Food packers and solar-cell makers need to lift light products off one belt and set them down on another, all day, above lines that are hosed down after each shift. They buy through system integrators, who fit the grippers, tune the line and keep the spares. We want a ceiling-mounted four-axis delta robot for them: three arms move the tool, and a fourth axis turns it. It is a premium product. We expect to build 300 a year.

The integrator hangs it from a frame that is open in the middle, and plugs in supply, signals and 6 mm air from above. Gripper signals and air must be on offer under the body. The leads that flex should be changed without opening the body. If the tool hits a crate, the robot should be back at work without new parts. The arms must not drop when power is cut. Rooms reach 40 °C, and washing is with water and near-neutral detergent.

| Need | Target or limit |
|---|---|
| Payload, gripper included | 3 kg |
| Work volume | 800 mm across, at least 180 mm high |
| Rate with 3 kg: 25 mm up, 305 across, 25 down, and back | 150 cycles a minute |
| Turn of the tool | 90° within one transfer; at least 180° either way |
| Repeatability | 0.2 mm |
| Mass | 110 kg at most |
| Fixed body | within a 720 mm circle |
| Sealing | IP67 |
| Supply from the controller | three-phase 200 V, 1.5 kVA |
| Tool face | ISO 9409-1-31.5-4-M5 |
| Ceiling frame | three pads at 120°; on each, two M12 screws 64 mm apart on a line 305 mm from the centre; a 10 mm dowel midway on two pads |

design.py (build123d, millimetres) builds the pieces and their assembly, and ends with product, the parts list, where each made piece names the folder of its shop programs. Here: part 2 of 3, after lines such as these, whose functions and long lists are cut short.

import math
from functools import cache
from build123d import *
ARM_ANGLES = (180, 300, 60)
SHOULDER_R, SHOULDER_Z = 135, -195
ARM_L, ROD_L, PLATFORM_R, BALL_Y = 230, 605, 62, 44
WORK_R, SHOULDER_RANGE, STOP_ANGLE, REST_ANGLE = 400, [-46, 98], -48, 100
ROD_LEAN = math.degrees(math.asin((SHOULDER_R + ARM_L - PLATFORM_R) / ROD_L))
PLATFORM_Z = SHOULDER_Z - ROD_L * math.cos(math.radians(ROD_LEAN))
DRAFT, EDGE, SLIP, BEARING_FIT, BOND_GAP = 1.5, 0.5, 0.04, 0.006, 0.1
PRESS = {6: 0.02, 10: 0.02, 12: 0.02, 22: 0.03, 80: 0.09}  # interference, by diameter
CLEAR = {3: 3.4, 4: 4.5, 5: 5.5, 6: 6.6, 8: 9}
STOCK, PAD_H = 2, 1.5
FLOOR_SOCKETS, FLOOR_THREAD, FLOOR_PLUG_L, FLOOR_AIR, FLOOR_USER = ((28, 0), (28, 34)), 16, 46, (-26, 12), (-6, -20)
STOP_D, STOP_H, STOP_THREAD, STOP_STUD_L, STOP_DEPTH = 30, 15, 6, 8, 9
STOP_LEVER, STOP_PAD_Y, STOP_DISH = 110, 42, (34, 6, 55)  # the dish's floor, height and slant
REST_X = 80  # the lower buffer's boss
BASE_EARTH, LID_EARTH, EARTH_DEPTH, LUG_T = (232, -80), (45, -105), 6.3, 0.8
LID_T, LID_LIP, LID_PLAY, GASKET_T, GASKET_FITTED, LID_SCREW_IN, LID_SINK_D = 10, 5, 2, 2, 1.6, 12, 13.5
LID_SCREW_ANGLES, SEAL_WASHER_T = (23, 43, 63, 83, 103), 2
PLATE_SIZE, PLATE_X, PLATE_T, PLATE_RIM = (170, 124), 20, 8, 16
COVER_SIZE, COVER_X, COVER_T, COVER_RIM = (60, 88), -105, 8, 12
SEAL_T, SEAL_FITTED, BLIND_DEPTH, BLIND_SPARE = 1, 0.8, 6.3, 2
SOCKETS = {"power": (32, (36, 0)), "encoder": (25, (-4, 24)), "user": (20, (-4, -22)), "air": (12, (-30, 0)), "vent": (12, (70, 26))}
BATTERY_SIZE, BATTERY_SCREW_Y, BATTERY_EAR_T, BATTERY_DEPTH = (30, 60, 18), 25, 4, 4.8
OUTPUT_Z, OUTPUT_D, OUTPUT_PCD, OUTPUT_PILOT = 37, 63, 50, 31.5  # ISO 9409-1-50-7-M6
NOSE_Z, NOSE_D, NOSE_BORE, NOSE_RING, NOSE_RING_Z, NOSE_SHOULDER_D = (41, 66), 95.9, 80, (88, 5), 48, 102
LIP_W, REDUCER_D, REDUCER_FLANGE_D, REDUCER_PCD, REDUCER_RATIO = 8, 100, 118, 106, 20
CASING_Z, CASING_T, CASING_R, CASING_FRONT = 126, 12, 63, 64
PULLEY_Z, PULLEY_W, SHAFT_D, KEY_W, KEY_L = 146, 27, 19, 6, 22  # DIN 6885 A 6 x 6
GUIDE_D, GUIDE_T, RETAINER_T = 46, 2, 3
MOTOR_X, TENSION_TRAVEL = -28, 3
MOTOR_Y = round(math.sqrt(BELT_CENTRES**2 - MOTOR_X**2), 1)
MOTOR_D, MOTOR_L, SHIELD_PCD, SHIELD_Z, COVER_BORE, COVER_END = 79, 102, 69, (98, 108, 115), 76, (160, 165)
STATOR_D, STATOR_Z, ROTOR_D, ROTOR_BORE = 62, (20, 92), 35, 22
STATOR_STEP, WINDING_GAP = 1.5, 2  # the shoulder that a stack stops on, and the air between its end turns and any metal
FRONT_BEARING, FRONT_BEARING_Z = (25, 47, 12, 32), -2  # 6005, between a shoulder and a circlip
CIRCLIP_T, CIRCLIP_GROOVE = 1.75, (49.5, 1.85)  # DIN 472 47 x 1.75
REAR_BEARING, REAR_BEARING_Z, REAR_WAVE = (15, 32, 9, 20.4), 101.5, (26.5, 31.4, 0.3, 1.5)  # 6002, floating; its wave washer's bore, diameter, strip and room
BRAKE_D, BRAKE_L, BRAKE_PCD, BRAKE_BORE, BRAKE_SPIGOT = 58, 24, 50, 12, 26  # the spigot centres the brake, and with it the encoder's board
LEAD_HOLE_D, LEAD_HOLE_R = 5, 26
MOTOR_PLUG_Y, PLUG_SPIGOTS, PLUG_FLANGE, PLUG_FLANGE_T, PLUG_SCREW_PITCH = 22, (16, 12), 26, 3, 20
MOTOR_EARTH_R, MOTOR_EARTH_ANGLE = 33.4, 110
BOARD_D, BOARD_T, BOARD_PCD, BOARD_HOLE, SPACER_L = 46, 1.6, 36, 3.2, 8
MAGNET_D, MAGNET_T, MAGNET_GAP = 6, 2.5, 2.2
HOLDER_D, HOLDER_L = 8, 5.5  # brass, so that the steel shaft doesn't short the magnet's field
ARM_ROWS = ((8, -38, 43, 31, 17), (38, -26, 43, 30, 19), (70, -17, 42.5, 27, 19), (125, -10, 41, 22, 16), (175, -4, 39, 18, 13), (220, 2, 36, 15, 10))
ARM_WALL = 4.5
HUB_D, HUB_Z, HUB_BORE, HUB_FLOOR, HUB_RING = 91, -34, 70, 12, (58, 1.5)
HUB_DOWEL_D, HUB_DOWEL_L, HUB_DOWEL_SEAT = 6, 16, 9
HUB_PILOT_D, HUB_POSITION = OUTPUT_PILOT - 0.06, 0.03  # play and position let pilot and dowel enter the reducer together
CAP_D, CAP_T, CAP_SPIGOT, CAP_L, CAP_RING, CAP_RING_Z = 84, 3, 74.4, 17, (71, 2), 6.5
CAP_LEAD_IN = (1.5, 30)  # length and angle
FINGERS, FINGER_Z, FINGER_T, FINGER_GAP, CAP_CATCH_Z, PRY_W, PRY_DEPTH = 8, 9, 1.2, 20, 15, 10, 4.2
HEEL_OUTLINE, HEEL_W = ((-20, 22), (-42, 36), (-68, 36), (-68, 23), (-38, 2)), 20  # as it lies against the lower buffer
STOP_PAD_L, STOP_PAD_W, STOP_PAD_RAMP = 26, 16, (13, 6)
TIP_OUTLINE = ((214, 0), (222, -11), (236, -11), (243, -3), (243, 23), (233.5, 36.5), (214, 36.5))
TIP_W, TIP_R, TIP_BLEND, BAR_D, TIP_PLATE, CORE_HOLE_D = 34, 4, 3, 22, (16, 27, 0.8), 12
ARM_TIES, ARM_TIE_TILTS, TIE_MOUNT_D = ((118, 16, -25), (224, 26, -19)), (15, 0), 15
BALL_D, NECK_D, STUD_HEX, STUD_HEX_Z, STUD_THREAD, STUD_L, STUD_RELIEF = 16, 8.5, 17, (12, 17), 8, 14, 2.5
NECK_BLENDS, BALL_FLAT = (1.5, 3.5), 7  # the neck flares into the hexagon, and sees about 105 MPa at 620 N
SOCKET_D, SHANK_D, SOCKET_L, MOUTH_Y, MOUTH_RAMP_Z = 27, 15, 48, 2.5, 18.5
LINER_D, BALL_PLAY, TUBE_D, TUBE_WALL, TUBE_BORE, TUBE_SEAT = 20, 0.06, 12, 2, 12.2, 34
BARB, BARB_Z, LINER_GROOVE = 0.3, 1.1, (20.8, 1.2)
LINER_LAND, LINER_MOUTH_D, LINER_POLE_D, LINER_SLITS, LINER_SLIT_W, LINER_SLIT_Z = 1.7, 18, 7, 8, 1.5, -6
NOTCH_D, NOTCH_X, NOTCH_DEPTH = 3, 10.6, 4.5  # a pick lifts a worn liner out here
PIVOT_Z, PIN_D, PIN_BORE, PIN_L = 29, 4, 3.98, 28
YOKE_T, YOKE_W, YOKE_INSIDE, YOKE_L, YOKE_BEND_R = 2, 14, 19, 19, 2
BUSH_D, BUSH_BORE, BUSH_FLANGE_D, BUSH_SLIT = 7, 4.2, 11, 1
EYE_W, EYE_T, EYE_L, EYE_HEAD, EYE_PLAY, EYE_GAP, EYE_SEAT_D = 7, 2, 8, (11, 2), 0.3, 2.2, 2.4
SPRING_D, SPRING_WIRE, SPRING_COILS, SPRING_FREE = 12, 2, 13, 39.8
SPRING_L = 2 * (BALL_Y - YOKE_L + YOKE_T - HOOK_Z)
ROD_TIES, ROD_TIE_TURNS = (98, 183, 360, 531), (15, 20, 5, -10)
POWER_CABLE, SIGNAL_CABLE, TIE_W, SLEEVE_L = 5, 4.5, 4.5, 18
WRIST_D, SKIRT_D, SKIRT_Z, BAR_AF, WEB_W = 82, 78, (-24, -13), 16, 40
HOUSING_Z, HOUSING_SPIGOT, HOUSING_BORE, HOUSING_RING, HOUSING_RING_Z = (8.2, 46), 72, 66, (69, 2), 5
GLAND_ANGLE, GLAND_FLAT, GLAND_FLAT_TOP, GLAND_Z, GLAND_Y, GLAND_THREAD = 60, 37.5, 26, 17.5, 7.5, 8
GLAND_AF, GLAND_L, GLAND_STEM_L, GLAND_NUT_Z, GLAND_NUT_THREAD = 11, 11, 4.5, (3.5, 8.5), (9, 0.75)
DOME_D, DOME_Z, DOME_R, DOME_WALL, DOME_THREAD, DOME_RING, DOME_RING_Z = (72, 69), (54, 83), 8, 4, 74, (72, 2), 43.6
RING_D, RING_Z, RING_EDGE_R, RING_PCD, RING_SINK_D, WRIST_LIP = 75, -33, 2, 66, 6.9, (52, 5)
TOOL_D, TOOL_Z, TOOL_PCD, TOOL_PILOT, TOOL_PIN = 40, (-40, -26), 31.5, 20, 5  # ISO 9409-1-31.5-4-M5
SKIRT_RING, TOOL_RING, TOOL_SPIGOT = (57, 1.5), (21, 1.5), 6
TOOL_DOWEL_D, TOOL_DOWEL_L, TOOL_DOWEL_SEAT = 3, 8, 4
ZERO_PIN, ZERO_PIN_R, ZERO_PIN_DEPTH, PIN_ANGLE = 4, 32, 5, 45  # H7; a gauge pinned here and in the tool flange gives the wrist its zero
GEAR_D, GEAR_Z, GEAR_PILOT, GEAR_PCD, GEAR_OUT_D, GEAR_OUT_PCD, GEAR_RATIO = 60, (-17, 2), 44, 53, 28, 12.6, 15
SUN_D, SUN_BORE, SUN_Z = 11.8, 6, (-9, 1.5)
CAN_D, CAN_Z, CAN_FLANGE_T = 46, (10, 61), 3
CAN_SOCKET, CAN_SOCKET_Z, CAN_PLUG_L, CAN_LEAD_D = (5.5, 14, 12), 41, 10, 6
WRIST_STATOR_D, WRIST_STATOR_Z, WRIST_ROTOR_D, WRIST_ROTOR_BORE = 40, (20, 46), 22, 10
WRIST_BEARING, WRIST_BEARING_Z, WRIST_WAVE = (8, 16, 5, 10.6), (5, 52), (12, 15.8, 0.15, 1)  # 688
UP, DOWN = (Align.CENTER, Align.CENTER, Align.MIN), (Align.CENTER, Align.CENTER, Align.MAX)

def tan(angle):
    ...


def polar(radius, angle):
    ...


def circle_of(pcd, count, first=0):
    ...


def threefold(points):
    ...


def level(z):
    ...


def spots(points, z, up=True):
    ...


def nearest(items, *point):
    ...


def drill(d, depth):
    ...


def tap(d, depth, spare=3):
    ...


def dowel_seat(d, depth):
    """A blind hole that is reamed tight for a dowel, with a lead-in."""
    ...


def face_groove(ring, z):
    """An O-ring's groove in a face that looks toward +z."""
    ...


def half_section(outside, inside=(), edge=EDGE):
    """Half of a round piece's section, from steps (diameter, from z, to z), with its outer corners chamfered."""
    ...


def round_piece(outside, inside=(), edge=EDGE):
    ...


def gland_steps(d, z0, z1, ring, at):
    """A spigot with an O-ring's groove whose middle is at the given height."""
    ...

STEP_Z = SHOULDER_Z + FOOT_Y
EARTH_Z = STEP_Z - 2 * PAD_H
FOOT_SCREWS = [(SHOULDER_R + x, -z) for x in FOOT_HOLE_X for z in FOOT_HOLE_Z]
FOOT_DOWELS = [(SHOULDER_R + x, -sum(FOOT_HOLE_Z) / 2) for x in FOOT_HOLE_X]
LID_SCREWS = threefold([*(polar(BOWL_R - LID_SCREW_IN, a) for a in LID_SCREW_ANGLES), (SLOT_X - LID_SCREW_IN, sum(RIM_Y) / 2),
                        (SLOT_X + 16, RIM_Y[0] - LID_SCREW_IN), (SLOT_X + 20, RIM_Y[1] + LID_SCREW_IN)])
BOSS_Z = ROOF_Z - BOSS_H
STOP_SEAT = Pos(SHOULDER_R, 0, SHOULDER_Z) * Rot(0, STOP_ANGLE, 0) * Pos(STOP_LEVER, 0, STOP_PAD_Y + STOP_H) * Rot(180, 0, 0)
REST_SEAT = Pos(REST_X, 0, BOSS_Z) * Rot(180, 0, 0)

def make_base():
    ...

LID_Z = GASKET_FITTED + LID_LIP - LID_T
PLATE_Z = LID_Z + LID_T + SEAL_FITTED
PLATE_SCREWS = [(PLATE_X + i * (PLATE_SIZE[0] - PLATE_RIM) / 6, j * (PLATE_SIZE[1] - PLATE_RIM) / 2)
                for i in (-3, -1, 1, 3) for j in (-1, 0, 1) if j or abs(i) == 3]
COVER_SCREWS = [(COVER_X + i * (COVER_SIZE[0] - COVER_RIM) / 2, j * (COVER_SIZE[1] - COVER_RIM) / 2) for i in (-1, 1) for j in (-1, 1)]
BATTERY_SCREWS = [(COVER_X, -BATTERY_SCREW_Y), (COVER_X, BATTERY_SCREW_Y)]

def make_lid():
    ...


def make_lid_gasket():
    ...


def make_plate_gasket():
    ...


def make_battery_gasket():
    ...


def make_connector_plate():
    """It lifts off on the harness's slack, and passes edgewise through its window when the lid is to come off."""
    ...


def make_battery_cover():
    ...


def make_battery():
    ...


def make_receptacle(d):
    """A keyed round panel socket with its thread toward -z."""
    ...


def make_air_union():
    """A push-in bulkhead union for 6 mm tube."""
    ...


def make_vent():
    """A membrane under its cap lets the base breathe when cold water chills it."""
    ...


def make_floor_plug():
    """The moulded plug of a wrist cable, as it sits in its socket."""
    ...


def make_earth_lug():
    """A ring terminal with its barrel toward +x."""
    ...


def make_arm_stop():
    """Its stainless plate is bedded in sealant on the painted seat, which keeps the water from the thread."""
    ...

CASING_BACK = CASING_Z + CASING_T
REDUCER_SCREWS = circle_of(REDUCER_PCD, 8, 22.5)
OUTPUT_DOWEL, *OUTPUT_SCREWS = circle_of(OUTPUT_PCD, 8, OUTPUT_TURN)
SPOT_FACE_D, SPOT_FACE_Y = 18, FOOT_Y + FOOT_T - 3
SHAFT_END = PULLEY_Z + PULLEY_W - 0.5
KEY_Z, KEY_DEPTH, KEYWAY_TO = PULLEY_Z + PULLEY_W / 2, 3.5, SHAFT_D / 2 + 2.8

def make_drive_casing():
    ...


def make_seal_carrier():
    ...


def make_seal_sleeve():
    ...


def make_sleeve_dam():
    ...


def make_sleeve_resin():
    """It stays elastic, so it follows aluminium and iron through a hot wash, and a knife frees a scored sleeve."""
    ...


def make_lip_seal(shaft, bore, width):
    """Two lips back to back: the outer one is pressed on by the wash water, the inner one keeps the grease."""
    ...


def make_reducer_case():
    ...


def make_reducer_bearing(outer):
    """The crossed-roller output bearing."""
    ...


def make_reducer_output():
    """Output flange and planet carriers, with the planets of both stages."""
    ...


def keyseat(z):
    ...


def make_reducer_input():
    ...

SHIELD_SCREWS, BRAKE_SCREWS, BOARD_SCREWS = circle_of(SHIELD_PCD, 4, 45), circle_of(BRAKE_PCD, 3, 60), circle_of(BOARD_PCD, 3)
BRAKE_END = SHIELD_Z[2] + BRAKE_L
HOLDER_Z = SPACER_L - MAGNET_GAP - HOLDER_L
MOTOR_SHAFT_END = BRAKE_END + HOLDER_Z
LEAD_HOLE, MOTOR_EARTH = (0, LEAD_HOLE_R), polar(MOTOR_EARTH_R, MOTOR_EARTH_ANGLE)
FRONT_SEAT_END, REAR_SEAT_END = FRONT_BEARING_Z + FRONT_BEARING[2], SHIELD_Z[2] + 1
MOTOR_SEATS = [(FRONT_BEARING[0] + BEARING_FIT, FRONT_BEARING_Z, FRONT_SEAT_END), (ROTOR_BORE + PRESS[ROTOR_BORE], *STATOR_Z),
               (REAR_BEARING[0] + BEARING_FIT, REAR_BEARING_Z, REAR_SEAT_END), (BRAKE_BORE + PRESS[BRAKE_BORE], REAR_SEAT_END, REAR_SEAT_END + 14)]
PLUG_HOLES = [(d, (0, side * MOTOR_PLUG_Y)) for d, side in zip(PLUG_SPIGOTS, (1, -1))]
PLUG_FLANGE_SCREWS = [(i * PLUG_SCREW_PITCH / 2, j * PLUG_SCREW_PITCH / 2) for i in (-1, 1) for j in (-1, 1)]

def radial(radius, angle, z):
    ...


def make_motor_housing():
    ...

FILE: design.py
def make_motor_shaft():
    tip, shoulder = CASING_Z - SHAFT_END, CASING_Z - PULLEY_Z + GUIDE_T
    with BuildPart() as shaft:
        revolve(half_section([*MOTOR_SEATS, (SHAFT_D, tip, shoulder), (FRONT_BEARING[0] - 0.2, shoulder, FRONT_BEARING_Z), (31, FRONT_SEAT_END, STATOR_Z[0]),
                              (19.5, STATOR_Z[1], REAR_BEARING_Z), (10, MOTOR_SEATS[-1][2], MOTOR_SHAFT_END)],
                             [(MAGNET_D + 0.1, MOTOR_SHAFT_END - MAGNET_T, MOTOR_SHAFT_END)], 0.4), Axis.Z)
        keyseat(CASING_Z - KEY_Z)
        with spots([(0, 0)], tip, up=False):
            tap(6, 15)
    return shaft.part


def make_stator(d, bore, z, turns):
    """A frameless stator: slotted stack with its potted end turns."""
    with BuildPart() as stator:
        revolve(half_section([(d - 2 * (STATOR_STEP + WINDING_GAP), z[0] - turns, z[1] + min(turns, 4)), (d, *z)], [(bore, *z), (bore + 3, z[0] - turns, z[0]), (bore + 3, z[1], z[1] + turns)]), Axis.Z)
        with Locations((0, 0, z[0])):
            with PolarLocations(bore / 2, 12):
                Box(2.5, 1.5, z[1] - z[0], align=UP, mode=Mode.SUBTRACT)
    return stator.part


def make_rotor(d, bore, z):
    """A frameless rotor: sleeve with ten magnets."""
    with BuildPart() as rotor:
        revolve(half_section([(d, *z)], [(bore, *z)]), Axis.Z)
        with Locations((0, 0, z[0])):
            with PolarLocations(d / 2, 10):
                Box(3, 1, z[1] - z[0], align=UP, mode=Mode.SUBTRACT)
    return rotor.part


def make_brake_body():
    z = SHIELD_Z[2]
    with BuildPart() as brake:
        revolve(half_section([(BRAKE_SPIGOT - SLIP, z - 2, z), (BRAKE_D, z, BRAKE_END)], [(20, z - 2, BRAKE_END), (43, z + 3.9, z + 7.1)]), Axis.Z)
        with spots(BRAKE_SCREWS, BRAKE_END):
            drill(CLEAR[3], BRAKE_L)
        with spots(BOARD_SCREWS, BRAKE_END):
            tap(3, 8)
        with spots([(0, LEAD_HOLE_R + 0.5)], BRAKE_END):  # notch for the motor's leads
            drill(LEAD_HOLE_D + 3, BRAKE_L)
    return brake.part


def make_brake_disc():
    z = SHIELD_Z[2]
    return round_piece([(18, z + 1, z + 15), (42, z + 4, z + 7)], [(BRAKE_BORE, z, z + 15)])


def make_magnet_holder():
    return round_piece([(MAGNET_D, 0.3 - MAGNET_T, 0), (HOLDER_D, 0, HOLDER_L)], [(MAGNET_D + BOND_GAP, HOLDER_L - MAGNET_T, HOLDER_L)], 0.3)


def make_encoder_board():
    with BuildPart() as board:
        Cylinder(BOARD_D / 2, BOARD_T, align=UP)
        with spots(BOARD_SCREWS, BOARD_T):
            drill(BOARD_HOLE, BOARD_T)
    return board.part


def make_motor_plug(d):
    """An angled, keyed flange socket with the cable's plug on it, which leaves toward +x."""
    with BuildPart() as plug:
        with BuildSketch():
            RectangleRounded(PLUG_FLANGE, PLUG_FLANGE, 3)
            with Locations(*PLUG_FLANGE_SCREWS):
                Circle(CLEAR[3] / 2, mode=Mode.SUBTRACT)
        extrude(amount=PLUG_FLANGE_T)
        revolve(half_section([(d - 0.2, -5, 0), (d + 5, 0, 24)], edge=1), Axis.Z)
        with spots([(0, 0)], -5, up=False):
            drill(d - 5, 18)
        with Locations(Pos(0, 0, 13) * Rot(0, 90, 0)):
            add(round_piece([(d - 2, 0, 14), (d + 4, 14, 26), (d, 26, 34)], [(0.75 * d - 3.8, 24, 34)], 1))
    return plug.part


# ---------------------------------------------------------------- upper arm

BAR_Z = BALL_Y - STUD_HEX_Z[1]
HUB_SEAT = OUTPUT_Z - HUB_FLOOR
CAP_GROOVE_D, PRY_R = CAP_SPIGOT + 2 * BARB + 0.2, CAP_D / 2 - 3 + PRY_W / 2
HEEL = Rot(0, 0, REST_ANGLE)
HEEL_FACE = HEEL * Pos(REST_X - SHOULDER_R, BOSS_Z - STOP_H - SHOULDER_Z) * Rot(-90, 0, 0)
STOP_FACE, STOP_FACE_L = Pos(STOP_LEVER, STOP_PAD_Y) * Rot(-90, 0, 0), STOP_D + 8
FACET_FROM, FACET_TO = Vector(*TIP_OUTLINE[4]), Vector(*TIP_OUTLINE[5])
FACET = Plane((FACET_FROM + FACET_TO) / 2, FACET_TO - FACET_FROM, (FACET_TO - FACET_FROM).rotate(Axis.Z, -90)).offset(-1.8)


def arm_beam(rows, inset=0):
    sections = []
    for x, under, top, half, corner in rows:
        under, top, half, lean = under + inset, top - inset, half - inset, half * tan(DRAFT)
        with BuildSketch(Plane.YZ.offset(x)) as section:
            Polygon((top, 0), (top - lean, half), (under + lean, half), (under, 0), (under + lean, -half), (top - lean, -half), align=None)
            fillet(section.vertices().filter_by(lambda v: abs(v.Y) > 1), corner - inset)
        sections.append(section.sketch)
    with BuildPart() as beam:
        loft(sections)
    return beam.part


def drafted(outline, z0, z1):
    """A boss that leaves the mould both ways from z = 0."""
    with BuildPart() as boss:
        for z in (z0, z1):
            if z:
                with BuildPart() as half:
                    extrude(outline, z, dir=(0, 0, 1))
                    draft(half.faces().filter_by(Plane.XY, reverse=True), Plane.XY, math.copysign(DRAFT, z))
    return boss.part


@cache
def arm_outside(stock=0):
    with BuildSketch() as hub:
        Circle(HUB_D / 2)
    with BuildSketch() as tip:
        Polygon(*TIP_OUTLINE, align=None)
        fillet(tip.vertices(), TIP_R)
    with BuildPart() as block:
        add(drafted(tip.sketch, -TIP_W / 2, TIP_W / 2))
        fillet(block.faces().filter_by(Plane.XY).edges(), TIP_BLEND)
    with BuildSketch() as pad:
        run, rise = STOP_PAD_RAMP
        with Locations((STOP_LEVER, STOP_PAD_Y + STOCK)):
            Trapezoid(STOP_PAD_L + 2 * run, rise, math.degrees(math.atan2(rise, run)), align=(Align.CENTER, Align.MAX))
    with BuildSketch() as bar:
        with Locations((ARM_L, 0)):
            Circle(BAR_D / 2 - 0.5)
    with BuildSketch() as heel:
        Polygon(*HEEL_OUTLINE, align=None)
        fillet(heel.vertices(), 4)
    with BuildPart() as arm:
        add(arm_beam(ARM_ROWS))
        add(drafted(hub.sketch, HUB_Z - stock, OUTPUT_Z + (3 + stock if stock else 0)))
        add(drafted(HEEL * heel.sketch, -HEEL_W / 2, HEEL_W / 2))
        add(drafted(pad.sketch, -STOP_PAD_W / 2, STOP_PAD_W / 2))
        add(block.part)
        add(drafted(bar.sketch, -BAR_Z - stock, BAR_Z + stock))
        for x, y, z in ARM_TIES:
            with Locations((x, y, z - stock)):
                Cone(6, 6 + (10 + stock) * tan(5), 10 + stock, align=UP)
    return arm.part


@cache
def arm_room(stock=0, beyond=1):
    """The core: the hub's cup, the beam's hollow and the core's print through the tip"""
    with BuildPart() as room:
        add(arm_beam(ARM_ROWS, ARM_WALL))
        with Locations((TIP_OUTLINE[0][0], 0, 0)):
            Box(20, 100, 100, align=(Align.MIN, Align.CENTER, Align.CENTER), mode=Mode.SUBTRACT)
        with Locations((0, 0, HUB_SEAT - 2)):
            Box(HUB_D, 2 * HUB_D, 20, align=UP, mode=Mode.SUBTRACT)
            Cylinder(HUB_BORE / 2, HUB_SEAT - 2 - HUB_Z + stock + beyond, align=DOWN, rotation=(0, 0, 180))
        with Locations((0, 0, HUB_Z + CAP_L + 2)):
            Box(HUB_D, 2 * HUB_D, 20, align=DOWN, mode=Mode.SUBTRACT)
            Cylinder(HUB_BORE / 2, CAP_L + 2 + stock + beyond, align=DOWN, rotation=(0, 0, 180))
        x, y, z = ARM_TIES[0]
        with Locations((x, y, z)):
            Cylinder(7, 13, align=UP, mode=Mode.SUBTRACT)
        with Locations(FACET.offset(-22)):
            Cylinder(CORE_HOLE_D / 2, 22 + stock + beyond, align=UP)
            Sphere(CORE_HOLE_D / 2 + 1)
        with Locations(Pos(FACET.offset(-22).origin) * Rot(0, -90, 0)):
            Cylinder(CORE_HOLE_D / 2 - 0.5, 16, align=UP)
    return room.part


def make_upper_arm():
    with BuildPart() as arm:
        add(arm_outside())
        revolve(half_section([(HUB_PILOT_D, OUTPUT_Z - 2, OUTPUT_Z + 3)]), Axis.Z)
        add(arm_room(), mode=Mode.SUBTRACT)
        with Locations(FACET):
            Box(40, 2 * TIP_W, 5, align=UP, mode=Mode.SUBTRACT)
        with Locations(HEEL_FACE):
            Box(STOP_FACE_L, 2 * HEEL_W, 5, align=UP, mode=Mode.SUBTRACT)
        with Locations(STOP_FACE):
            Box(STOP_FACE_L, 2 * STOP_PAD_W, 5, align=UP, mode=Mode.SUBTRACT)
        with spots([(0, 0)], HUB_Z, up=False):
            drill(CAP_D + 0.4, CAP_T)
            drill(CAP_SPIGOT, CAP_L + 1)
        with spots([(0, 0)], HUB_Z + CAP_T, up=False):
            Cone(CAP_SPIGOT / 2, CAP_SPIGOT / 2 + CAP_LEAD_IN[0] * tan(CAP_LEAD_IN[1]), CAP_LEAD_IN[0], align=DOWN, mode=Mode.SUBTRACT)
        revolve(half_section([(CAP_GROOVE_D, HUB_Z + CAP_CATCH_Z, HUB_Z + CAP_L + 1)], edge=0), Axis.Z, mode=Mode.SUBTRACT)
        with BuildSketch(level(HUB_Z)):  # a screwdriver lifts the cap here
            with Locations((-PRY_R - PRY_W / 2, 0)):
                SlotCenterToCenter(PRY_W, PRY_W)
        extrude(amount=PRY_DEPTH, mode=Mode.SUBTRACT)
        add(face_groove(HUB_RING, OUTPUT_Z), mode=Mode.SUBTRACT)
        with spots([(0, 0)], HUB_SEAT):
            drill(OUTPUT_PCD + 14, 3)
        with spots(OUTPUT_SCREWS, OUTPUT_Z):
            drill(CLEAR[6], HUB_FLOOR)
        with spots([OUTPUT_DOWEL], OUTPUT_Z):
            dowel_seat(HUB_DOWEL_D, HUB_DOWEL_SEAT)
        for side in (1, -1):
            with spots([(ARM_L, 0)], side * BAR_Z, up=side > 0):
                tap(STUD_THREAD, STUD_L + 2)
        for x, y, z in ARM_TIES:
            with spots([(x, y)], z, up=False):
                tap(4, 7)
    return arm.part


def make_hub_cap():
    """A lid whose barbed fingers catch in the hub's groove. Its O-ring is squeezed 15 % and goes in with food-grade grease."""
    d, r = CAP_SPIGOT - 0.1, CAP_SPIGOT / 2
    with BuildPart() as cap:
        revolve(half_section([(CAP_D, 0, CAP_T), *gland_steps(d, CAP_T, FINGER_Z, CAP_RING, CAP_RING_Z)], [(CAP_RING[0] - 5, CAP_T, FINGER_Z)], 0.3), Axis.Z)
        with BuildSketch(Plane.XZ):
            Polygon((d / 2 - FINGER_T, FINGER_Z - 0.5), (d / 2, FINGER_Z - 0.5), (d / 2, CAP_CATCH_Z - 0.05), (r + BARB, CAP_CATCH_Z + 0.4), (r + BARB, CAP_CATCH_Z + 0.6),
                    (r - 0.15, CAP_L), (d / 2 - FINGER_T, CAP_L), align=None)
        revolve(axis=Axis.Z)
        with Locations((0, 0, FINGER_Z)):
            with PolarLocations(r, FINGERS):
                Box(10, FINGER_GAP, CAP_L, align=UP, mode=Mode.SUBTRACT)
    return cap.part


def make_tip_plate():
    with BuildPart() as plate:
        with BuildSketch():
            RectangleRounded(*TIP_PLATE[:2], 1)
        extrude(amount=TIP_PLATE[2])
    return plate.part


# ---------------------------------------------------------------- ball joints and rods

SLEEVE_CABLES = ((POWER_CABLE, 4.4), (SIGNAL_CABLE, 10))
BUSH_NOSE, BUSH_FACE = SHANK_D / 2 + 0.15, YOKE_INSIDE / 2 + YOKE_T


def make_ball_stud():
    z0, z1 = STUD_HEX_Z
    corner = STUD_HEX / math.sqrt(3)
    with BuildPart() as stud:
        with BuildSketch(Plane.XZ) as profile:
            Polygon((0, 0), (NECK_D / 2, 0), (NECK_D / 2, z0), (STUD_HEX / 2 - 0.3, z0), (corner + 0.3, z0 + 1), (corner + 0.3, z1 - 0.5), (STUD_HEX / 2 - 0.3, z1), (3.1, z1),
                    (3.1, z1 + STUD_RELIEF), (STUD_THREAD / 2, z1 + STUD_RELIEF + 0.9), (STUD_THREAD / 2, z1 + STUD_L - 1), (STUD_THREAD / 2 - 1, z1 + STUD_L), (0, z1 + STUD_L), align=None)
            Circle(BALL_D / 2)
            split(bisect_by=Plane.YZ)
            fillet(nearest(profile.vertices(), NECK_D / 2, math.sqrt(BALL_D**2 - NECK_D**2) / 2), NECK_BLENDS[0])
            fillet(nearest(profile.vertices(), NECK_D / 2, z0), NECK_BLENDS[1])
        revolve(axis=Axis.Z)
        with BuildSketch(level(-BALL_FLAT)):
            RegularPolygon(corner, 6)
        extrude(amount=BALL_FLAT + z1 + STUD_L, mode=Mode.INTERSECT)
    return stud.part


def make_socket():
    """Half socket with its shank along z and its mouth toward +y."""
    with BuildPart() as socket:
        with BuildSketch(Plane.XZ) as profile:
            Circle(SOCKET_D / 2)
            Rectangle(SHANK_D, SOCKET_L, align=(Align.CENTER, Align.MIN))
            split(bisect_by=Plane.YZ)
            fillet(nearest(profile.vertices(), SHANK_D / 2, math.sqrt(SOCKET_D**2 - SHANK_D**2) / 2), 3)
            with Locations((0, TUBE_SEAT)):
                Rectangle(TUBE_BORE / 2, SOCKET_L, align=Align.MIN, mode=Mode.SUBTRACT)
            chamfer(profile.vertices().group_by(Axis.Y)[-1], 0.4)
        revolve(axis=Axis.Z)
        with BuildSketch(Plane.YZ):
            Polygon((MOUTH_Y, -SOCKET_D), (SOCKET_D, -SOCKET_D), (SOCKET_D, MOUTH_RAMP_Z + SOCKET_D - MOUTH_Y), (MOUTH_Y, MOUTH_RAMP_Z), align=None)
        extrude(amount=SOCKET_D, both=True, mode=Mode.SUBTRACT)
        with Locations(Rot(-90, 0, 0)):
            add(liner_outside(), mode=Mode.SUBTRACT)
            Cylinder(LINER_GROOVE[0] / 2, LINER_GROOVE[1], align=UP, mode=Mode.SUBTRACT)
        with Locations(Pos(NOTCH_X, MOUTH_Y, 0) * Rot(-90, 0, 0)):
            drill(NOTCH_D, NOTCH_DEPTH)
        with Locations(Pos(0, 0, PIVOT_Z) * Rot(0, 90, 0)):
            Hole(PIN_BORE / 2)
    return socket.part


def liner_outside():
    with BuildPart() as cup:
        with BuildSketch(Plane.XZ):
            with BuildLine():
                CenterArc((0, 0), LINER_D / 2, -90, 90)
                Polyline((LINER_D / 2, 0), (LINER_D / 2, MOUTH_Y), (0, MOUTH_Y), (0, -LINER_D / 2))
            make_face()
        revolve(axis=Axis.Z)
    return cup.part


def liner_hollow(stock=0):
    """The ball's seat runs on past its equator as a cylinder, so that a rod's force can't wedge the ball out. It is bored after moulding."""
    r = (BALL_D + BALL_PLAY) / 2 - stock
    with BuildPart() as hollow:
        with BuildSketch(Plane.XZ):
            with BuildLine():
                CenterArc((0, 0), r, -90, 90)
                Polyline((r, 0), (r, LINER_LAND), (LINER_MOUTH_D / 2 - stock, MOUTH_Y), (0, MOUTH_Y), (0, -r))
            make_face()
        revolve(axis=Axis.Z)
        Cylinder(LINER_POLE_D / 2, LINER_D / 2, align=DOWN)
    return hollow.part

def make_liner(slit=True, stock=0):
    """Its slit rim springs past the barb, and the ball then keeps it spread."""
    with BuildPart() as liner:
        add(liner_outside())
        Cone(LINER_D / 2 - 0.05, LINER_D / 2 + BARB, BARB_Z, align=UP)
        add(liner_hollow(stock), mode=Mode.SUBTRACT)
        if slit:
            with BuildSketch(level(MOUTH_Y)):
                with PolarLocations(BALL_D / 2, LINER_SLITS, 180 / LINER_SLITS):
                    Rectangle(BALL_D / 2, LINER_SLIT_W)
            extrude(amount=LINER_SLIT_Z - MOUTH_Y, taper=DRAFT, mode=Mode.SUBTRACT)
    return liner.part


def make_rod_tube():
    return round_piece([(TUBE_D, TUBE_SEAT, ROD_L - TUBE_SEAT)], [(TUBE_D - 2 * TUBE_WALL, 0, ROD_L)], 0.3)


def make_yoke():
    """A stirrup on a pivot along x, with its bow toward +y."""
    with BuildPart() as yoke:
        with BuildSketch() as strip:
            for out, mode in ((YOKE_T, Mode.ADD), (0, Mode.SUBTRACT)):
                with Locations((0, YOKE_L - YOKE_T + out)):
                    RectangleRounded(YOKE_INSIDE + 2 * out, 3 * YOKE_L, YOKE_BEND_R + out, align=(Align.CENTER, Align.MAX), mode=mode)
        extrude(amount=YOKE_W / 2, both=True)
        with BuildSketch(Plane.YZ):
            Circle(YOKE_W / 2)
            Rectangle(YOKE_L, YOKE_W, align=(Align.MIN, Align.CENTER))
            Circle(BUSH_D / 2, mode=Mode.SUBTRACT)
        extrude(amount=YOKE_INSIDE, both=True, mode=Mode.INTERSECT)
        with Locations(Pos(0, YOKE_L, 0) * Rot(-90, 0, 0)):
            Box(EYE_W + EYE_PLAY, EYE_T + EYE_PLAY, YOKE_T, align=DOWN, mode=Mode.SUBTRACT)
    return yoke.part


def bush_outside():
    catch, r = YOKE_INSIDE / 2 - 0.15, BUSH_D / 2
    with BuildPart() as bush:
        with BuildSketch(Plane.XZ):
            Polygon((0, BUSH_NOSE), (r - 0.2, BUSH_NOSE), (r + BARB, catch - 0.3), (r + BARB, catch), (r - 0.01, catch), (r - 0.01, BUSH_FACE), (0, BUSH_FACE), align=None)
        revolve(axis=Axis.Z)
        revolve(half_section([(BUSH_FLANGE_D, BUSH_FACE, PIN_L / 2)], edge=0.4), Axis.Z)
    return bush.part


def make_yoke_bush():
    """Its slit nose snaps through the yoke's leg, and the pin then keeps it spread."""
    with BuildPart() as bush:
        add(bush_outside())
        Hole(BUSH_BORE / 2)
        with Locations((0, 0, BUSH_NOSE)):
            for size in ((BUSH_FLANGE_D, BUSH_SLIT), (BUSH_SLIT, BUSH_FLANGE_D)):
                Box(*size, BUSH_FACE - BUSH_NOSE - 0.1, align=UP, mode=Mode.SUBTRACT)
    return bush.part


def make_spring_eye():
    """A flat hook, open toward +x, whose head bears inside the yoke's bow. The spring drops behind its tip, and its pull keeps it there."""
    tip = YOKE_T + EYE_GAP
    with BuildPart() as eye:
        with BuildSketch() as outline:
            Rectangle(*EYE_HEAD, align=(Align.CENTER, Align.MAX))
            Rectangle(EYE_W, EYE_L, align=(Align.CENTER, Align.MIN))
            with Locations((-EYE_SEAT_D / 2, YOKE_T)):
                Rectangle(EYE_W, EYE_GAP, align=Align.MIN, mode=Mode.SUBTRACT)
            with Locations((0, tip)):
                Circle(EYE_SEAT_D / 2, mode=Mode.SUBTRACT)
            fillet(outline.vertices().group_by(Axis.Y)[-1], 2.5)
            fillet(nearest(outline.vertices(), -EYE_SEAT_D / 2, YOKE_T), 1)
        extrude(amount=EYE_T)
    return eye.part


def make_spring():
    # The room that its coils and hooks take
    return round_piece([(SPRING_D, 0, SPRING_L)], [(SPRING_D - 2 * SPRING_WIRE, 0, SPRING_L)], 0)


def tie_sleeve(y):
    """A cushion round both wrist cables, which run along z, and the tie's band round it."""
    with BuildPart() as sleeve:
        for out, length in ((1.2, SLEEVE_L), (2.2, TIE_W)):
            with BuildSketch():
                with Locations((0, y + 6.8)):
                    SlotCenterToCenter(5, POWER_CABLE + 2 * out, rotation=90)
            extrude(amount=length / 2, both=True)
        for d, at in SLEEVE_CABLES:
            with Locations((0, y + at)):
                Cylinder(d / 2 + 0.2, SLEEVE_L, mode=Mode.SUBTRACT)
    return sleeve.part


def make_rod_tie():
    with BuildPart() as tie:
        add(tie_sleeve(TUBE_D / 2))
        Cylinder(TUBE_D / 2 + 1.1, TIE_W)
        with Locations((6, TUBE_D / 2 + 6.8)):
            Box(4, 5, TIE_W + 2)
        Hole(TUBE_D / 2)
    return tie.part


def make_arm_tie():
    with BuildPart() as tie:
        add(tie_sleeve(2))
        with Locations(Rot(-90, 0, 0)):
            add(round_piece([(4, -6, 0), (TIE_MOUNT_D, 0, 3)], edge=0.4))
        with Locations((6, 8.8)):
            Box(4, 5, TIE_W + 2)
    return tie.part


# ---------------------------------------------------------------- platform and wrist

GEAR_SCREWS, RING_SCREWS = circle_of(GEAR_PCD, 6, 30), circle_of(RING_PCD, 6)
TOOL_SCREWS, TOOL_DOWEL, TOOL_THREADS, TOOL_PIN_AT = circle_of(GEAR_OUT_PCD, 4), polar(7.5, 225), circle_of(TOOL_PCD, 4), polar(TOOL_PCD / 2, PIN_ANGLE)
ZERO_PIN_AT = polar(ZERO_PIN_R, PIN_ANGLE)
DOME_SPIGOT_Z, DOME_SEAT_D = HOUSING_Z[1] - 14, DOME_RING[0] + 3.4  # the O-ring is squeezed 15 % and goes in with food-grade grease
WRIST_SHAFT_Z = (-7, CAN_Z[1] + HOLDER_Z)
STUD_SEATS = [Rot(0, 0, a) * Pos(PLATFORM_R, side * BAR_Z, 0) * Rot(-90 * side, 0, 0) for a in (0, 120, 240) for side in (1, -1)]
GLAND_HOLES = [Pos(GLAND_FLAT, y, GLAND_Z) * Rot(0, 90, 0) for y in (-GLAND_Y, GLAND_Y)]
GLAND_SEATS = [Rot(0, 0, GLAND_ANGLE) * hole for hole in GLAND_HOLES]
WRIST_SEATS = [*((WRIST_BEARING[0] + BEARING_FIT, z, z + WRIST_BEARING[2]) for z in WRIST_BEARING_Z), (WRIST_ROTOR_BORE + PRESS[WRIST_ROTOR_BORE], *WRIST_STATOR_Z),
               (SUN_BORE + PRESS[SUN_BORE], WRIST_SHAFT_Z[0], SUN_Z[1])]
CAN_SOCKET_X = (CAN_D + CAN_SOCKET[0]) / 2 + EDGE
CAN_LEAD_HOLE, CAN_EARTH = radial(CAN_D / 2, 0, GLAND_Z - EDGE), radial(CAN_D / 2, GLAND_ANGLE, CAN_Z[1] - 4.5)


def platform_outline():
    tip, corner = PLATFORM_R + BAR_AF / math.sqrt(3), BAR_AF / math.sqrt(3)
    with BuildSketch() as plan:
        Circle(WRIST_D / 2)
        with PolarLocations(0, 3):
            Polygon((20, -WEB_W / 2), (PLATFORM_R - corner - 4, -WEB_W / 2), (PLATFORM_R - corner + 3, -BAR_Z), (tip, -BAR_Z), (tip, BAR_Z),
                    (PLATFORM_R - corner + 3, BAR_Z), (PLATFORM_R - corner - 4, WEB_W / 2), (20, WEB_W / 2), align=None)
        fillet(plan.vertices().filter_by(lambda v: 20 < math.hypot(v.X, v.Y) < PLATFORM_R - 6 and min(abs(abs(y) - WEB_W / 2) for x, y in threefold([(v.X, v.Y)])) < 0.01), 5.5)
    return plan.sketch


def make_platform():
    top, corner = BAR_AF / 2, BAR_AF / math.sqrt(3)
    with BuildPart() as platform:
        extrude(platform_outline(), top, both=True)
        with BuildSketch(Plane.XZ):  # each bar's outer side is half a hexagon
            Polygon((PLATFORM_R + corner / 2, top), (PLATFORM_R + corner, 0), (PLATFORM_R + corner / 2, -top), (PLATFORM_R + 20, -top), (PLATFORM_R + 20, top), align=None)
        bevel = extrude(amount=BAR_Z + 1, both=True, mode=Mode.PRIVATE)
        with PolarLocations(0, 3):
            add(bevel, mode=Mode.SUBTRACT)
        with Locations((0, 0, -top)):
            Cylinder(WRIST_D / 2, -top - SKIRT_Z[1], align=DOWN)
            Cylinder(SKIRT_D / 2, -top - SKIRT_Z[0], align=DOWN)
        with spots([(0, 0)], top):
            drill(HOUSING_SPIGOT, top - GEAR_Z[1] + 1)
            drill(GEAR_D + 1, top - GEAR_Z[0])
            drill(GEAR_PILOT, top - SKIRT_Z[0])
            Cone(HOUSING_SPIGOT / 2, HOUSING_SPIGOT / 2 + EDGE, EDGE, align=DOWN, mode=Mode.SUBTRACT)
        with spots(GEAR_SCREWS, GEAR_Z[0]):
            drill(3, GEAR_Z[0] - SKIRT_Z[0])
        with spots(RING_SCREWS, SKIRT_Z[0], up=False):
            tap(3, 6)
        with Locations(*STUD_SEATS):
            tap(STUD_THREAD, STUD_L + 2)
    return platform.part


def make_wrist_housing():
    z0, z1 = HOUSING_Z
    with BuildPart() as housing:
        revolve(half_section([*gland_steps(HOUSING_SPIGOT - SLIP, GEAR_Z[1], z0, HOUSING_RING, HOUSING_RING_Z), (WRIST_D, z0, z1)],
                             [(WRIST_BEARING[1] - 3, GEAR_Z[1], z1), (WRIST_BEARING[1], WRIST_BEARING_Z[0] - WRIST_WAVE[3], z1), (HOUSING_BORE, CAN_Z[0], z1),
                              (DOME_THREAD + 0.6, DOME_SPIGOT_Z - 4, DOME_SPIGOT_Z - 1), (DOME_THREAD, DOME_SPIGOT_Z - 1, z1), (DOME_SEAT_D, z1 - 5.5, z1)], 0.4), Axis.Z)
        with Locations((GLAND_FLAT, 0, GLAND_FLAT_TOP)):
            Box(10, WRIST_D, GLAND_FLAT_TOP, align=(Align.MIN, Align.CENTER, Align.MAX), mode=Mode.SUBTRACT)
        with Locations(*GLAND_HOLES):
            drill(GLAND_THREAD, 8)
        with spots(GEAR_SCREWS, CAN_Z[0]):
            drill(CLEAR[3], CAN_Z[0] - GEAR_Z[1])
    return housing.part


def make_wrist_cap():
    seam, (step, top) = HOUSING_Z[1], DOME_Z
    with BuildPart() as cap:
        with BuildSketch(Plane.XZ) as profile:
            Polygon((0, seam), (WRIST_D / 2, seam), (WRIST_D / 2, step), (DOME_D[0] / 2, step), (DOME_D[1] / 2, top), (0, top), align=None)
            fillet(nearest(profile.vertices(), DOME_D[1] / 2, top), DOME_R)
            fillet(nearest(profile.vertices(), WRIST_D / 2, step), 4)
            fillet(nearest(profile.vertices(), DOME_D[0] / 2, step), 0.8)
        revolve(axis=Axis.Z)
        revolve(half_section([(DOME_THREAD, DOME_SPIGOT_Z, seam - 8), (DOME_THREAD - 2, seam - 8, seam - 5),
                              *gland_steps(DOME_SEAT_D - 0.1, seam - 5, seam + 1, DOME_RING, DOME_RING_Z)], edge=0.4), Axis.Z)
        with spots([(0, 0)], DOME_SPIGOT_Z, up=False):
            drill(HOUSING_BORE, step - DOME_WALL - DOME_SPIGOT_Z)
            drill(DOME_D[1] - 2 * DOME_WALL, top - DOME_WALL - DOME_SPIGOT_Z)
    return cap.part


def make_seal_ring():
    seam = SKIRT_Z[0]
    with BuildPart() as ring:
        with Locations((0, 0, RING_Z)):
            Cylinder(RING_D / 2, -RING_Z, align=UP)
        fillet(ring.edges().sort_by(Axis.Z)[0], RING_EDGE_R)
        revolve(half_section([(RING_D, RING_Z, seam), (GEAR_PILOT - SLIP, seam, seam + 3)],
                             [(WRIST_LIP[0], RING_Z, RING_Z + WRIST_LIP[1]), (TOOL_D + 2, RING_Z, TOOL_Z[1] + 0.5), (GEAR_OUT_D + 4, RING_Z, seam + 3)], 0.6), Axis.Z, mode=Mode.INTERSECT)
        with spots(RING_SCREWS, RING_Z, up=False):
            CounterSinkHole(CLEAR[3] / 2, RING_SINK_D / 2, counter_sink_angle=90)
        with spots([ZERO_PIN_AT], RING_Z, up=False):
            drill(ZERO_PIN, ZERO_PIN_DEPTH)
            with Locations((0, 0, -ZERO_PIN_DEPTH)):
                Cone(0, ZERO_PIN / 2 - 0.1, (ZERO_PIN / 2 - 0.1) / tan(59), align=DOWN, mode=Mode.SUBTRACT)
        add(face_groove(SKIRT_RING, seam), mode=Mode.SUBTRACT)
    return ring.part


def make_tool_flange():
    face, back = TOOL_Z
    with BuildPart() as flange:
        revolve(half_section([(TOOL_D, face, back), (TOOL_SPIGOT - SLIP, back, back + 2)], [(TOOL_PILOT, face, face + 8)]), Axis.Z)
        with spots(TOOL_THREADS, face, up=False):
            tap(5, 8)
        with spots([TOOL_PIN_AT], face, up=False):
            drill(TOOL_PIN, 10)
        with spots(TOOL_SCREWS, back):
            drill(CLEAR[4], back - face - 8)
        with spots([TOOL_DOWEL], back):
            dowel_seat(TOOL_DOWEL_D, TOOL_DOWEL_SEAT)
        add(face_groove(TOOL_RING, back), mode=Mode.SUBTRACT)
    return flange.part


def make_wrist_reducer_case():
    with BuildPart() as case:
        revolve(half_section([(GEAR_PILOT - SLIP, GEAR_Z[0] - 3.5, GEAR_Z[0]), (GEAR_D, *GEAR_Z)],
                             [(GEAR_OUT_D + 1, -22, -18), (40, -18, -12), (44, -12, 0), (13, 0, GEAR_Z[1])]), Axis.Z)
        with spots(GEAR_SCREWS, GEAR_Z[1]):
            drill(CLEAR[3], GEAR_Z[1] - GEAR_Z[0])
    return case.part


def make_wrist_bearing(outer):
    """The crossed-roller output bearing."""
    return round_piece([(40 if outer else 33, -18, -12)], [(33.1 if outer else 26, -18, -12)], 0.3)


def make_wrist_reducer_output():
    with BuildPart() as output:
        revolve(half_section([(GEAR_OUT_D, TOOL_Z[1], -18), (26, -18, -11.5), (38, -11.5, -9.5)], [(TOOL_SPIGOT, TOOL_Z[1], TOOL_Z[1] + 3)]), Axis.Z)
        with spots(circle_of(27.7, 3), -9.5):
            Cylinder(7.7, 9, align=UP)
        with spots(TOOL_SCREWS, TOOL_Z[1], up=False):
            tap(4, 8)
        with spots([TOOL_DOWEL], TOOL_Z[1], up=False):
            drill(TOOL_DOWEL_D, 5)
    return output.part


def make_wrist_reducer_input():
    """The sun pinion, which comes loose with the reducer and is pressed on the motor's shaft."""
    return round_piece([(SUN_D, *SUN_Z)], [(SUN_BORE, *SUN_Z)], 0.3)


def make_wrist_motor_can():
    z0, z1 = CAN_Z
    seat = WRIST_BEARING_Z[1]
    with BuildPart() as can:
        revolve(half_section([(HOUSING_BORE - SLIP, z0, z0 + CAN_FLANGE_T), (CAN_D, z0, z1)],
                             [(WRIST_STATOR_D + BOND_GAP, z0, WRIST_STATOR_Z[1]), (WRIST_STATOR_D - 2 * STATOR_STEP, z0, seat), (WRIST_BEARING[1] + 0.03, z0, seat + WRIST_BEARING[2]),
                              (WRIST_BEARING[1] - 3, z0, z1)]), Axis.Z)
        with spots(GEAR_SCREWS, z0 + CAN_FLANGE_T):
            drill(CLEAR[3], CAN_FLANGE_T)
        with spots(BOARD_SCREWS, z1):
            tap(3, 6.5)
        with Locations(CAN_LEAD_HOLE):
            drill(CAN_LEAD_D, 6)
        with Locations(CAN_EARTH):
            tap(4, EARTH_DEPTH)
    return can.part


def make_lead_grommet():
    wall = (CAN_D - WRIST_STATOR_D) / 2
    return round_piece([(CAN_LEAD_D, -wall, 0), (CAN_LEAD_D + 1.5, 0, 1)], [(CAN_LEAD_D - 2, -wall, 1)], 0.2)


def make_wrist_shaft():
    d, low, high = WRIST_BEARING[0], WRIST_BEARING_Z[0] + WRIST_BEARING[2], WRIST_BEARING_Z[1]
    z1 = WRIST_SHAFT_Z[1]
    with BuildPart() as shaft:
        revolve(half_section([*WRIST_SEATS, (d - SLIP, SUN_Z[1], WRIST_BEARING_Z[0]), (10, low, WRIST_STATOR_Z[0] - 4), (14, WRIST_STATOR_Z[0] - 4, WRIST_STATOR_Z[0]),
                              (WRIST_ROTOR_BORE - 0.2, WRIST_STATOR_Z[1], high), (d - SLIP, high + WRIST_BEARING[2], z1)], [(MAGNET_D + 0.1, z1 - MAGNET_T, z1)], 0.3), Axis.Z)
    return shaft.part


def make_wrist_gland():
    """The body, with its O-ring under the hexagon and the rubber insert in its mouth."""
    with BuildPart() as gland:
        with BuildSketch():
            RegularPolygon(GLAND_AF / 2, 6, major_radius=False)
        extrude(amount=GLAND_NUT_Z[0] - EDGE)
        revolve(half_section([(GLAND_THREAD, -GLAND_STEM_L, 0), (GLAND_NUT_THREAD[0], 0, GLAND_NUT_Z[1] - 1)], edge=0.3), Axis.Z)
        Hole(POWER_CABLE / 2 + 0.1)
    return gland.part


def make_wrist_gland_nut():
    """It is tightened once the cable is in, and squeezes the insert round it."""
    z0, z1 = GLAND_NUT_Z
    with BuildPart() as nut:
        with BuildSketch(level(z0)):
            RegularPolygon(GLAND_AF / 2, 6, major_radius=False)
        extrude(amount=z1 - z0)
        with Locations((0, 0, z1)):
            Cylinder(GLAND_AF / 2 - 0.2, GLAND_L - z1, align=UP)
        fillet(nut.edges().sort_by(Axis.Z)[-1], 2)
        Cylinder(GLAND_NUT_THREAD[0] / 2, z1, align=UP, mode=Mode.SUBTRACT)
        Hole(POWER_CABLE / 2 + 0.1)
    return nut.part


def make_wrist_motor_plug():
    """Four poles in a row, with a key on the nose. The cable's crimped contacts pass the gland and then latch into it."""
    t, w, h = CAN_SOCKET
    with BuildPart() as plug:
        with Locations((CAN_SOCKET_X, 0, CAN_SOCKET_Z + h)):
            Box(t - 1, w - 1, CAN_PLUG_L, align=UP)
            Box(t - 2.1, w - 2.1, h / 2, align=DOWN)
            with Locations((t / 2 - 1, w / 4)):
                Box(1, 1.5, h / 2, align=DOWN)
    return plug.part


def make_wrist_motor_socket():
    """It ends the stator's leads, on a pad that follows the can."""
    t, w, h = CAN_SOCKET
    with BuildPart() as socket:
        with Locations((CAN_SOCKET_X + t / 2, 0, CAN_SOCKET_Z)):
            Box(2 * t, w, h, align=(Align.MAX, Align.CENTER, Align.MIN))
        Cylinder(CAN_D / 2 + BOND_GAP / 2, CAN_Z[1], align=UP, mode=Mode.SUBTRACT)
        with Locations((CAN_SOCKET_X, 0, CAN_SOCKET_Z + h)):
            Box(t - 2, w - 2, h / 2, align=DOWN, mode=Mode.SUBTRACT)
            with Locations((t / 2 - 1, w / 4)):
                Box(1.1, 1.6, h / 2, align=DOWN, mode=Mode.SUBTRACT)
    return socket.part


# ---------------------------------------------------------------- standard parts

HEADS = {3: (5.5, 2.5), 4: (7, 3), 5: (8.5, 4), 6: (10, 5), 8: (13, 6)}


def screw(profile, top, across, depth):
    with BuildPart() as piece:
        with BuildSketch(Plane.XZ):
            Polygon(*profile, (0, top), align=None)
        revolve(axis=Axis.Z)
        with BuildSketch(level(top)):
            RegularPolygon(across / 2, 6, major_radius=False)
        extrude(amount=-depth, mode=Mode.SUBTRACT)
    return piece.part


def shank(d, length):
    return (0, -length), (0.38 * d, -length), (d / 2, 0.12 * d - length)


@cache
def cap_screw(d, length):
    head, key = HEADS[d]
    return screw([*shank(d, length), (d / 2, 0), (head / 2, 0), (head / 2, 0.9 * d), (head / 2 - 0.09 * d, d)], d, key, 0.55 * d)


@cache
def button_screw(d, length):
    return screw([*shank(d, length), (d / 2, 0), (0.95 * d, 0), (0.95 * d, 0.08 * d), (0.86 * d, 0.22 * d), (0.39 * d, 0.55 * d)], 0.55 * d, {3: 2}[d], 0.35 * d)


@cache
def sunk_screw(d, length):
    return screw([*shank(d, length), (d / 2, -0.62 * d), (1.12 * d, 0)], 0, {3: 2, 6: 4}[d], 0.4 * d)


@cache
def sealing_screw(d, length):
    """A hexagon screw on its captive sealing washer, whose underside is at z = 0."""
    across, head = {4: (7, 2.8)}[d]
    with BuildPart() as piece:
        revolve(half_section([(d, SEAL_WASHER_T - length, 0), (across + 2, 0, SEAL_WASHER_T)]), Axis.Z)
        with BuildSketch(level(SEAL_WASHER_T)):
            RegularPolygon(across / 2, 6, major_radius=False)
        extrude(amount=head)
    return piece.part


def dowel(d, length):
    return round_piece([(d, 0, length)], edge=d / 10)


def pull_dowel(d, length):
    """A dowel with a thread in its upper end, by which it is drawn out of a blind hole."""
    return round_piece([(d + 0.012, 0, length)], [(0.55 * d, length - 1.5 * d, length)], d / 15)


def circlip():
    outer = CIRCLIP_GROOVE[0] / 2 - 0.02
    lugs = [polar(outer - 4.4, a) for a in (-17, 17)]
    with BuildPart() as clip:
        with BuildSketch():
            Circle(outer)
            with Locations((0.9, 0)):
                Circle(outer - 3.5, mode=Mode.SUBTRACT)
            with Locations(*lugs):
                Circle(3.2)
                Circle(1.25, mode=Mode.SUBTRACT)
            Polygon((0, 0), polar(2 * outer, -10), polar(2 * outer, 10), align=None, mode=Mode.SUBTRACT)
        extrude(amount=CIRCLIP_T)
    return clip.part


def wave_washer(bore, d, strip, room):
    """Four waves, which stand 0.2 higher than their room."""
    pitch = (bore + d) / 8
    with BuildPart() as ring:
        with BuildSketch(Plane.XZ):
            crests = [(k * pitch, (room + 0.2 - strip) * (k % 2) - 0.1) for k in range(-3, 4)]
            Polygon(*crests, *((x, z + strip) for x, z in reversed(crests)), align=None)
        extrude(amount=d, both=True)
        add(round_piece([(d, -1, room + 1)], [(bore, -1, room + 1)], 0), mode=Mode.INTERSECT)
    return ring.part


def washer(bore, d, t):
    return round_piece([(d, 0, t)], [(bore, 0, t)], 0)


def bearing_ring(sizes, outer):
    # The row of balls is one rib on the inner ring, which runs in the outer ring's race
    bore, d, width, inner = sizes
    row, z0, z1 = inner + (d - inner) / 4, width / 3, 2 * width / 3
    if outer:
        return round_piece([(d, 0, width)], [(inner + 0.4, 0, width), (row + 0.1, z0 - 0.02, z1 + 0.02)], 0.3)
    return round_piece([(inner, 0, width), (row, z0, z1)], [(bore, 0, width)], 0.3)


def o_ring(bore, cord):
    with BuildPart() as ring:
        Torus((bore + cord) / 2, cord / 2)
    return ring.part


# ---------------------------------------------------------------- places

TOP = -PLATFORM_Z - TOOL_Z[0]
ARMS = [Pos(0, 0, TOP) * Rot(0, 0, a) for a in ARM_ANGLES]
BASE = ARMS[0]
DRIVES = [arm * Pos(SHOULDER_R, 0, SHOULDER_Z) * Rot(90, 0, 0) for arm in ARMS]
MOTORS = [drive * Pos(MOTOR_X, MOTOR_Y, CASING_Z) * Rot(0, 180, 0) for drive in DRIVES]
WRIST = BASE * Pos(0, 0, PLATFORM_Z)
RODS = [arm * Pos(SHOULDER_R + ARM_L, side * BALL_Y, SHOULDER_Z) * Rot(0, 180 + ROD_LEAN, 0) * Rot(0, 0, 90 + 90 * side) for arm in ARMS for side in (1, -1)]
ROD_ENDS = [rod * end for rod in RODS for end in (Pos(), Pos(0, 0, ROD_L) * Rot(0, 180, 0))]
YOKES = [end * Pos(0, 0, PIVOT_Z) for end in ROD_ENDS]
EYES = [yoke * Pos(0, YOKE_L - YOKE_T, 0) * Rot(-90, 0, 180 * (n % 4 in (1, 2))) for n, yoke in enumerate(YOKES)]  # all open outward
SPRING_PAIRS = [(4 * i + end, 4 * i + end + 2) for i in range(3) for end in (0, 1)]
PULLEYS = [drive * Pos(x, y, PULLEY_Z) for drive in DRIVES for x, y in ((0, 0), (MOTOR_X, MOTOR_Y))]
ENCODERS = [*(motor * Pos(0, 0, BRAKE_END) for motor in MOTORS), WRIST * Pos(0, 0, CAN_Z[1])]
MOTOR_PLUGS = [motor * Pos(*at, COVER_END[1]) for motor in MOTORS for _, at in PLUG_HOLES]
ARM_TIE_SEATS = [DRIVES[0] * Pos(*at) * Rot(0, 0, tilt) * Rot(0, 90, 0) * Rot(0, 0, -90) for at, tilt in zip(ARM_TIES, ARM_TIE_TILTS)]
ROD_TIE_SEATS = [RODS[0] * Pos(0, 0, z) * Rot(0, 0, 180 - turn) for z, turn in zip(ROD_TIES, ROD_TIE_TURNS)]
FLIP = Rot(180, 0, 0)
EARTHS = [BASE * Pos(*BASE_EARTH, EARTH_Z) * Rot(0, 0, -90), BASE * Pos(*LID_EARTH, LID_Z) * FLIP * Rot(0, 0, -90), WRIST * CAN_EARTH,
          *(motor * Pos(*MOTOR_EARTH, SHIELD_Z[2]) * Rot(0, 0, MOTOR_EARTH_ANGLE - 98) for motor in MOTORS)]
STOPS = [arm * seat for arm in ARMS for seat in (STOP_SEAT, REST_SEAT)]
FLOOR_SEATS = [BASE * Pos(*at, BOSS_Z) * FLIP for at in FLOOR_SOCKETS]


def each(frames, points, z, turn=Pos()):
    return [frame * Pos(x, y, z) * turn for frame in frames for x, y in points]


def point(frame, *at):
    return [round(v, 3) for v in (frame * Pos(*at)).position]


def way(frame, *toward):
    return [round(v, 6) for v in ((frame * Pos(*toward)).position - frame.position).normalized()]


def copies(name, batch=0, count=1, after=0):
    return [f"{name}-{after + batch * count + k + 1}" for k in range(count)]


def shoulder_angles(x, y, lift):
    """The three shoulder angles that put the platform at x, y and so far above its drawn height."""
    angles = {}
    for name, arm_angle in zip("ABC", ARM_ANGLES):
        r, t, _ = Vector(x, y).rotate(Axis.Z, -arm_angle)
        out, down = r + PLATFORM_R - SHOULDER_R, SHOULDER_Z - PLATFORM_Z - lift
        far = math.hypot(out, down)
        angles[f"shoulder {name}"] = round(math.degrees(math.atan2(down, out) - math.acos((ARM_L**2 + far**2 + t * t - ROD_L**2) / (2 * ARM_L * far))), 1)
    return angles


if __name__ == "__main__":
    casing, arm, stud, socket, liner, tube = make_drive_casing(), make_upper_arm(), make_ball_stud(), make_socket(), make_liner(), make_rod_tube()
    yoke, bush, eye, spring, board = make_yoke(), make_yoke_bush(), make_spring_eye(), make_spring(), make_encoder_board()

    def placed(frames, piece):
        return [frame * piece for frame in frames]

    def shifted(frames, z, turn=Pos()):
        return each(frames, [(0, 0)], z, turn)

    assembly = Compound(children=[
        BASE * make_base(),  # Base-1
        BASE * Pos(0, 0, (GASKET_FITTED - GASKET_T) / 2) * make_lid_gasket(),  # Lid gasket-1
        BASE * Pos(0, 0, LID_Z) * make_lid(),  # Lid-1
        *placed(each([BASE], LID_SCREWS, LID_Z + LID_T), sunk_screw(6, 16)),  # Lid screw
        BASE * Pos(0, 0, PLATE_Z - (SEAL_FITTED + SEAL_T) / 2) * make_plate_gasket(),  # Plate gasket-1
        BASE * Pos(0, 0, PLATE_Z) * make_connector_plate(),  # Connector plate-1
        *placed(each([BASE], PLATE_SCREWS, PLATE_Z + PLATE_T), sealing_screw(4, 16)),  # Plate screw
        BASE * Pos(0, 0, PLATE_Z - (SEAL_FITTED + SEAL_T) / 2) * make_battery_gasket(),  # Battery gasket-1
        BASE * Pos(0, 0, PLATE_Z) * make_battery_cover(),  # Battery cover-1
        *placed(each([BASE], COVER_SCREWS, PLATE_Z + COVER_T), sealing_screw(4, 16)),  # Battery cover screw
        BASE * Pos(COVER_X, 0, PLATE_Z) * make_battery(),  # Battery-1
        *placed(each([BASE], BATTERY_SCREWS, PLATE_Z - BATTERY_EAR_T, FLIP), cap_screw(3, 8)),  # Battery screw
        BASE * Pos(*SOCKETS["power"][1], PLATE_Z + PLATE_T) * make_receptacle(SOCKETS["power"][0]),  # Power connector-1
        BASE * Pos(*SOCKETS["encoder"][1], PLATE_Z + PLATE_T) * make_receptacle(SOCKETS["encoder"][0]),  # Encoder connector-1
        *placed([BASE * Pos(*SOCKETS["user"][1], PLATE_Z + PLATE_T), BASE * Pos(*FLOOR_USER, BOSS_Z) * FLIP], make_receptacle(SOCKETS["user"][0])),  # Signal connector
        *placed([BASE * Pos(*SOCKETS["air"][1], PLATE_Z + PLATE_T), BASE * Pos(*FLOOR_AIR, BOSS_Z) * FLIP], make_air_union()),  # Air union
        BASE * Pos(*SOCKETS["vent"][1], PLATE_Z + PLATE_T) * make_vent(),  # Vent-1
        FLOOR_SEATS[0] * make_receptacle(FLOOR_THREAD),  # Floor power socket-1
        FLOOR_SEATS[0] * make_floor_plug(),  # Floor power plug-1
        FLOOR_SEATS[1] * make_receptacle(FLOOR_THREAD),  # Floor encoder socket-1
        FLOOR_SEATS[1] * make_floor_plug(),  # Floor encoder plug-1
        *placed(EARTHS, make_earth_lug()),  # Earth lug
        *placed(shifted(EARTHS, LUG_T), cap_screw(4, 6)),  # Earth screw
        *placed(STOPS, make_arm_stop()),  # Arm stop
        *placed(DRIVES, make_sleeve_resin()),  # Sleeve resin
        *placed(DRIVES, make_sleeve_dam()),  # Sleeve dam
        *placed(DRIVES, make_seal_sleeve()),  # Seal sleeve
        *placed(DRIVES, casing),  # Drive casing
        *placed(each(ARMS, FOOT_SCREWS, SHOULDER_Z + SPOT_FACE_Y), cap_screw(8, 30)),  # Casing screw
        *placed(each(ARMS, FOOT_DOWELS, STEP_Z - 10), pull_dowel(6, 24)),  # Casing dowel
        *placed(DRIVES, make_reducer_case()),  # Reducer case
        *placed(DRIVES, make_reducer_bearing(True)),  # Output bearing outer ring
        *placed(DRIVES, make_reducer_bearing(False)),  # Output bearing inner ring
        *placed(DRIVES, make_reducer_output()),  # Reducer output

        *placed(DRIVES, make_reducer_input()),  # Reducer input
        *placed(each(DRIVES, REDUCER_SCREWS, CASING_BACK), cap_screw(6, 20)),  # Reducer screw
        *placed(DRIVES, make_seal_carrier()),  # Seal carrier
        *placed(shifted(DRIVES, NOSE_Z[0]), make_lip_seal(OUTPUT_D, NOSE_BORE, LIP_W)),  # Shoulder lip seal
        *placed(shifted(DRIVES, NOSE_RING_Z), o_ring(*NOSE_RING)),  # Shoulder O-ring
        *placed(MOTORS, make_motor_housing()),  # Motor housing
        *placed(MOTORS, make_stator(STATOR_D, ROTOR_D + 1, STATOR_Z, 5)),  # Shoulder stator
        *placed(MOTORS, make_motor_shaft()),  # Motor shaft
        *placed(MOTORS, make_rotor(ROTOR_D, ROTOR_BORE, STATOR_Z)),  # Shoulder rotor
        *placed(shifted(MOTORS, FRONT_BEARING_Z), bearing_ring(FRONT_BEARING, True)),  # Front bearing outer ring
        *placed(shifted(MOTORS, FRONT_BEARING_Z), bearing_ring(FRONT_BEARING, False)),  # Front bearing inner ring
        *placed(shifted(MOTORS, REAR_BEARING_Z), bearing_ring(REAR_BEARING, True)),  # Rear bearing outer ring
        *placed(shifted(MOTORS, REAR_BEARING_Z), bearing_ring(REAR_BEARING, False)),  # Rear bearing inner ring
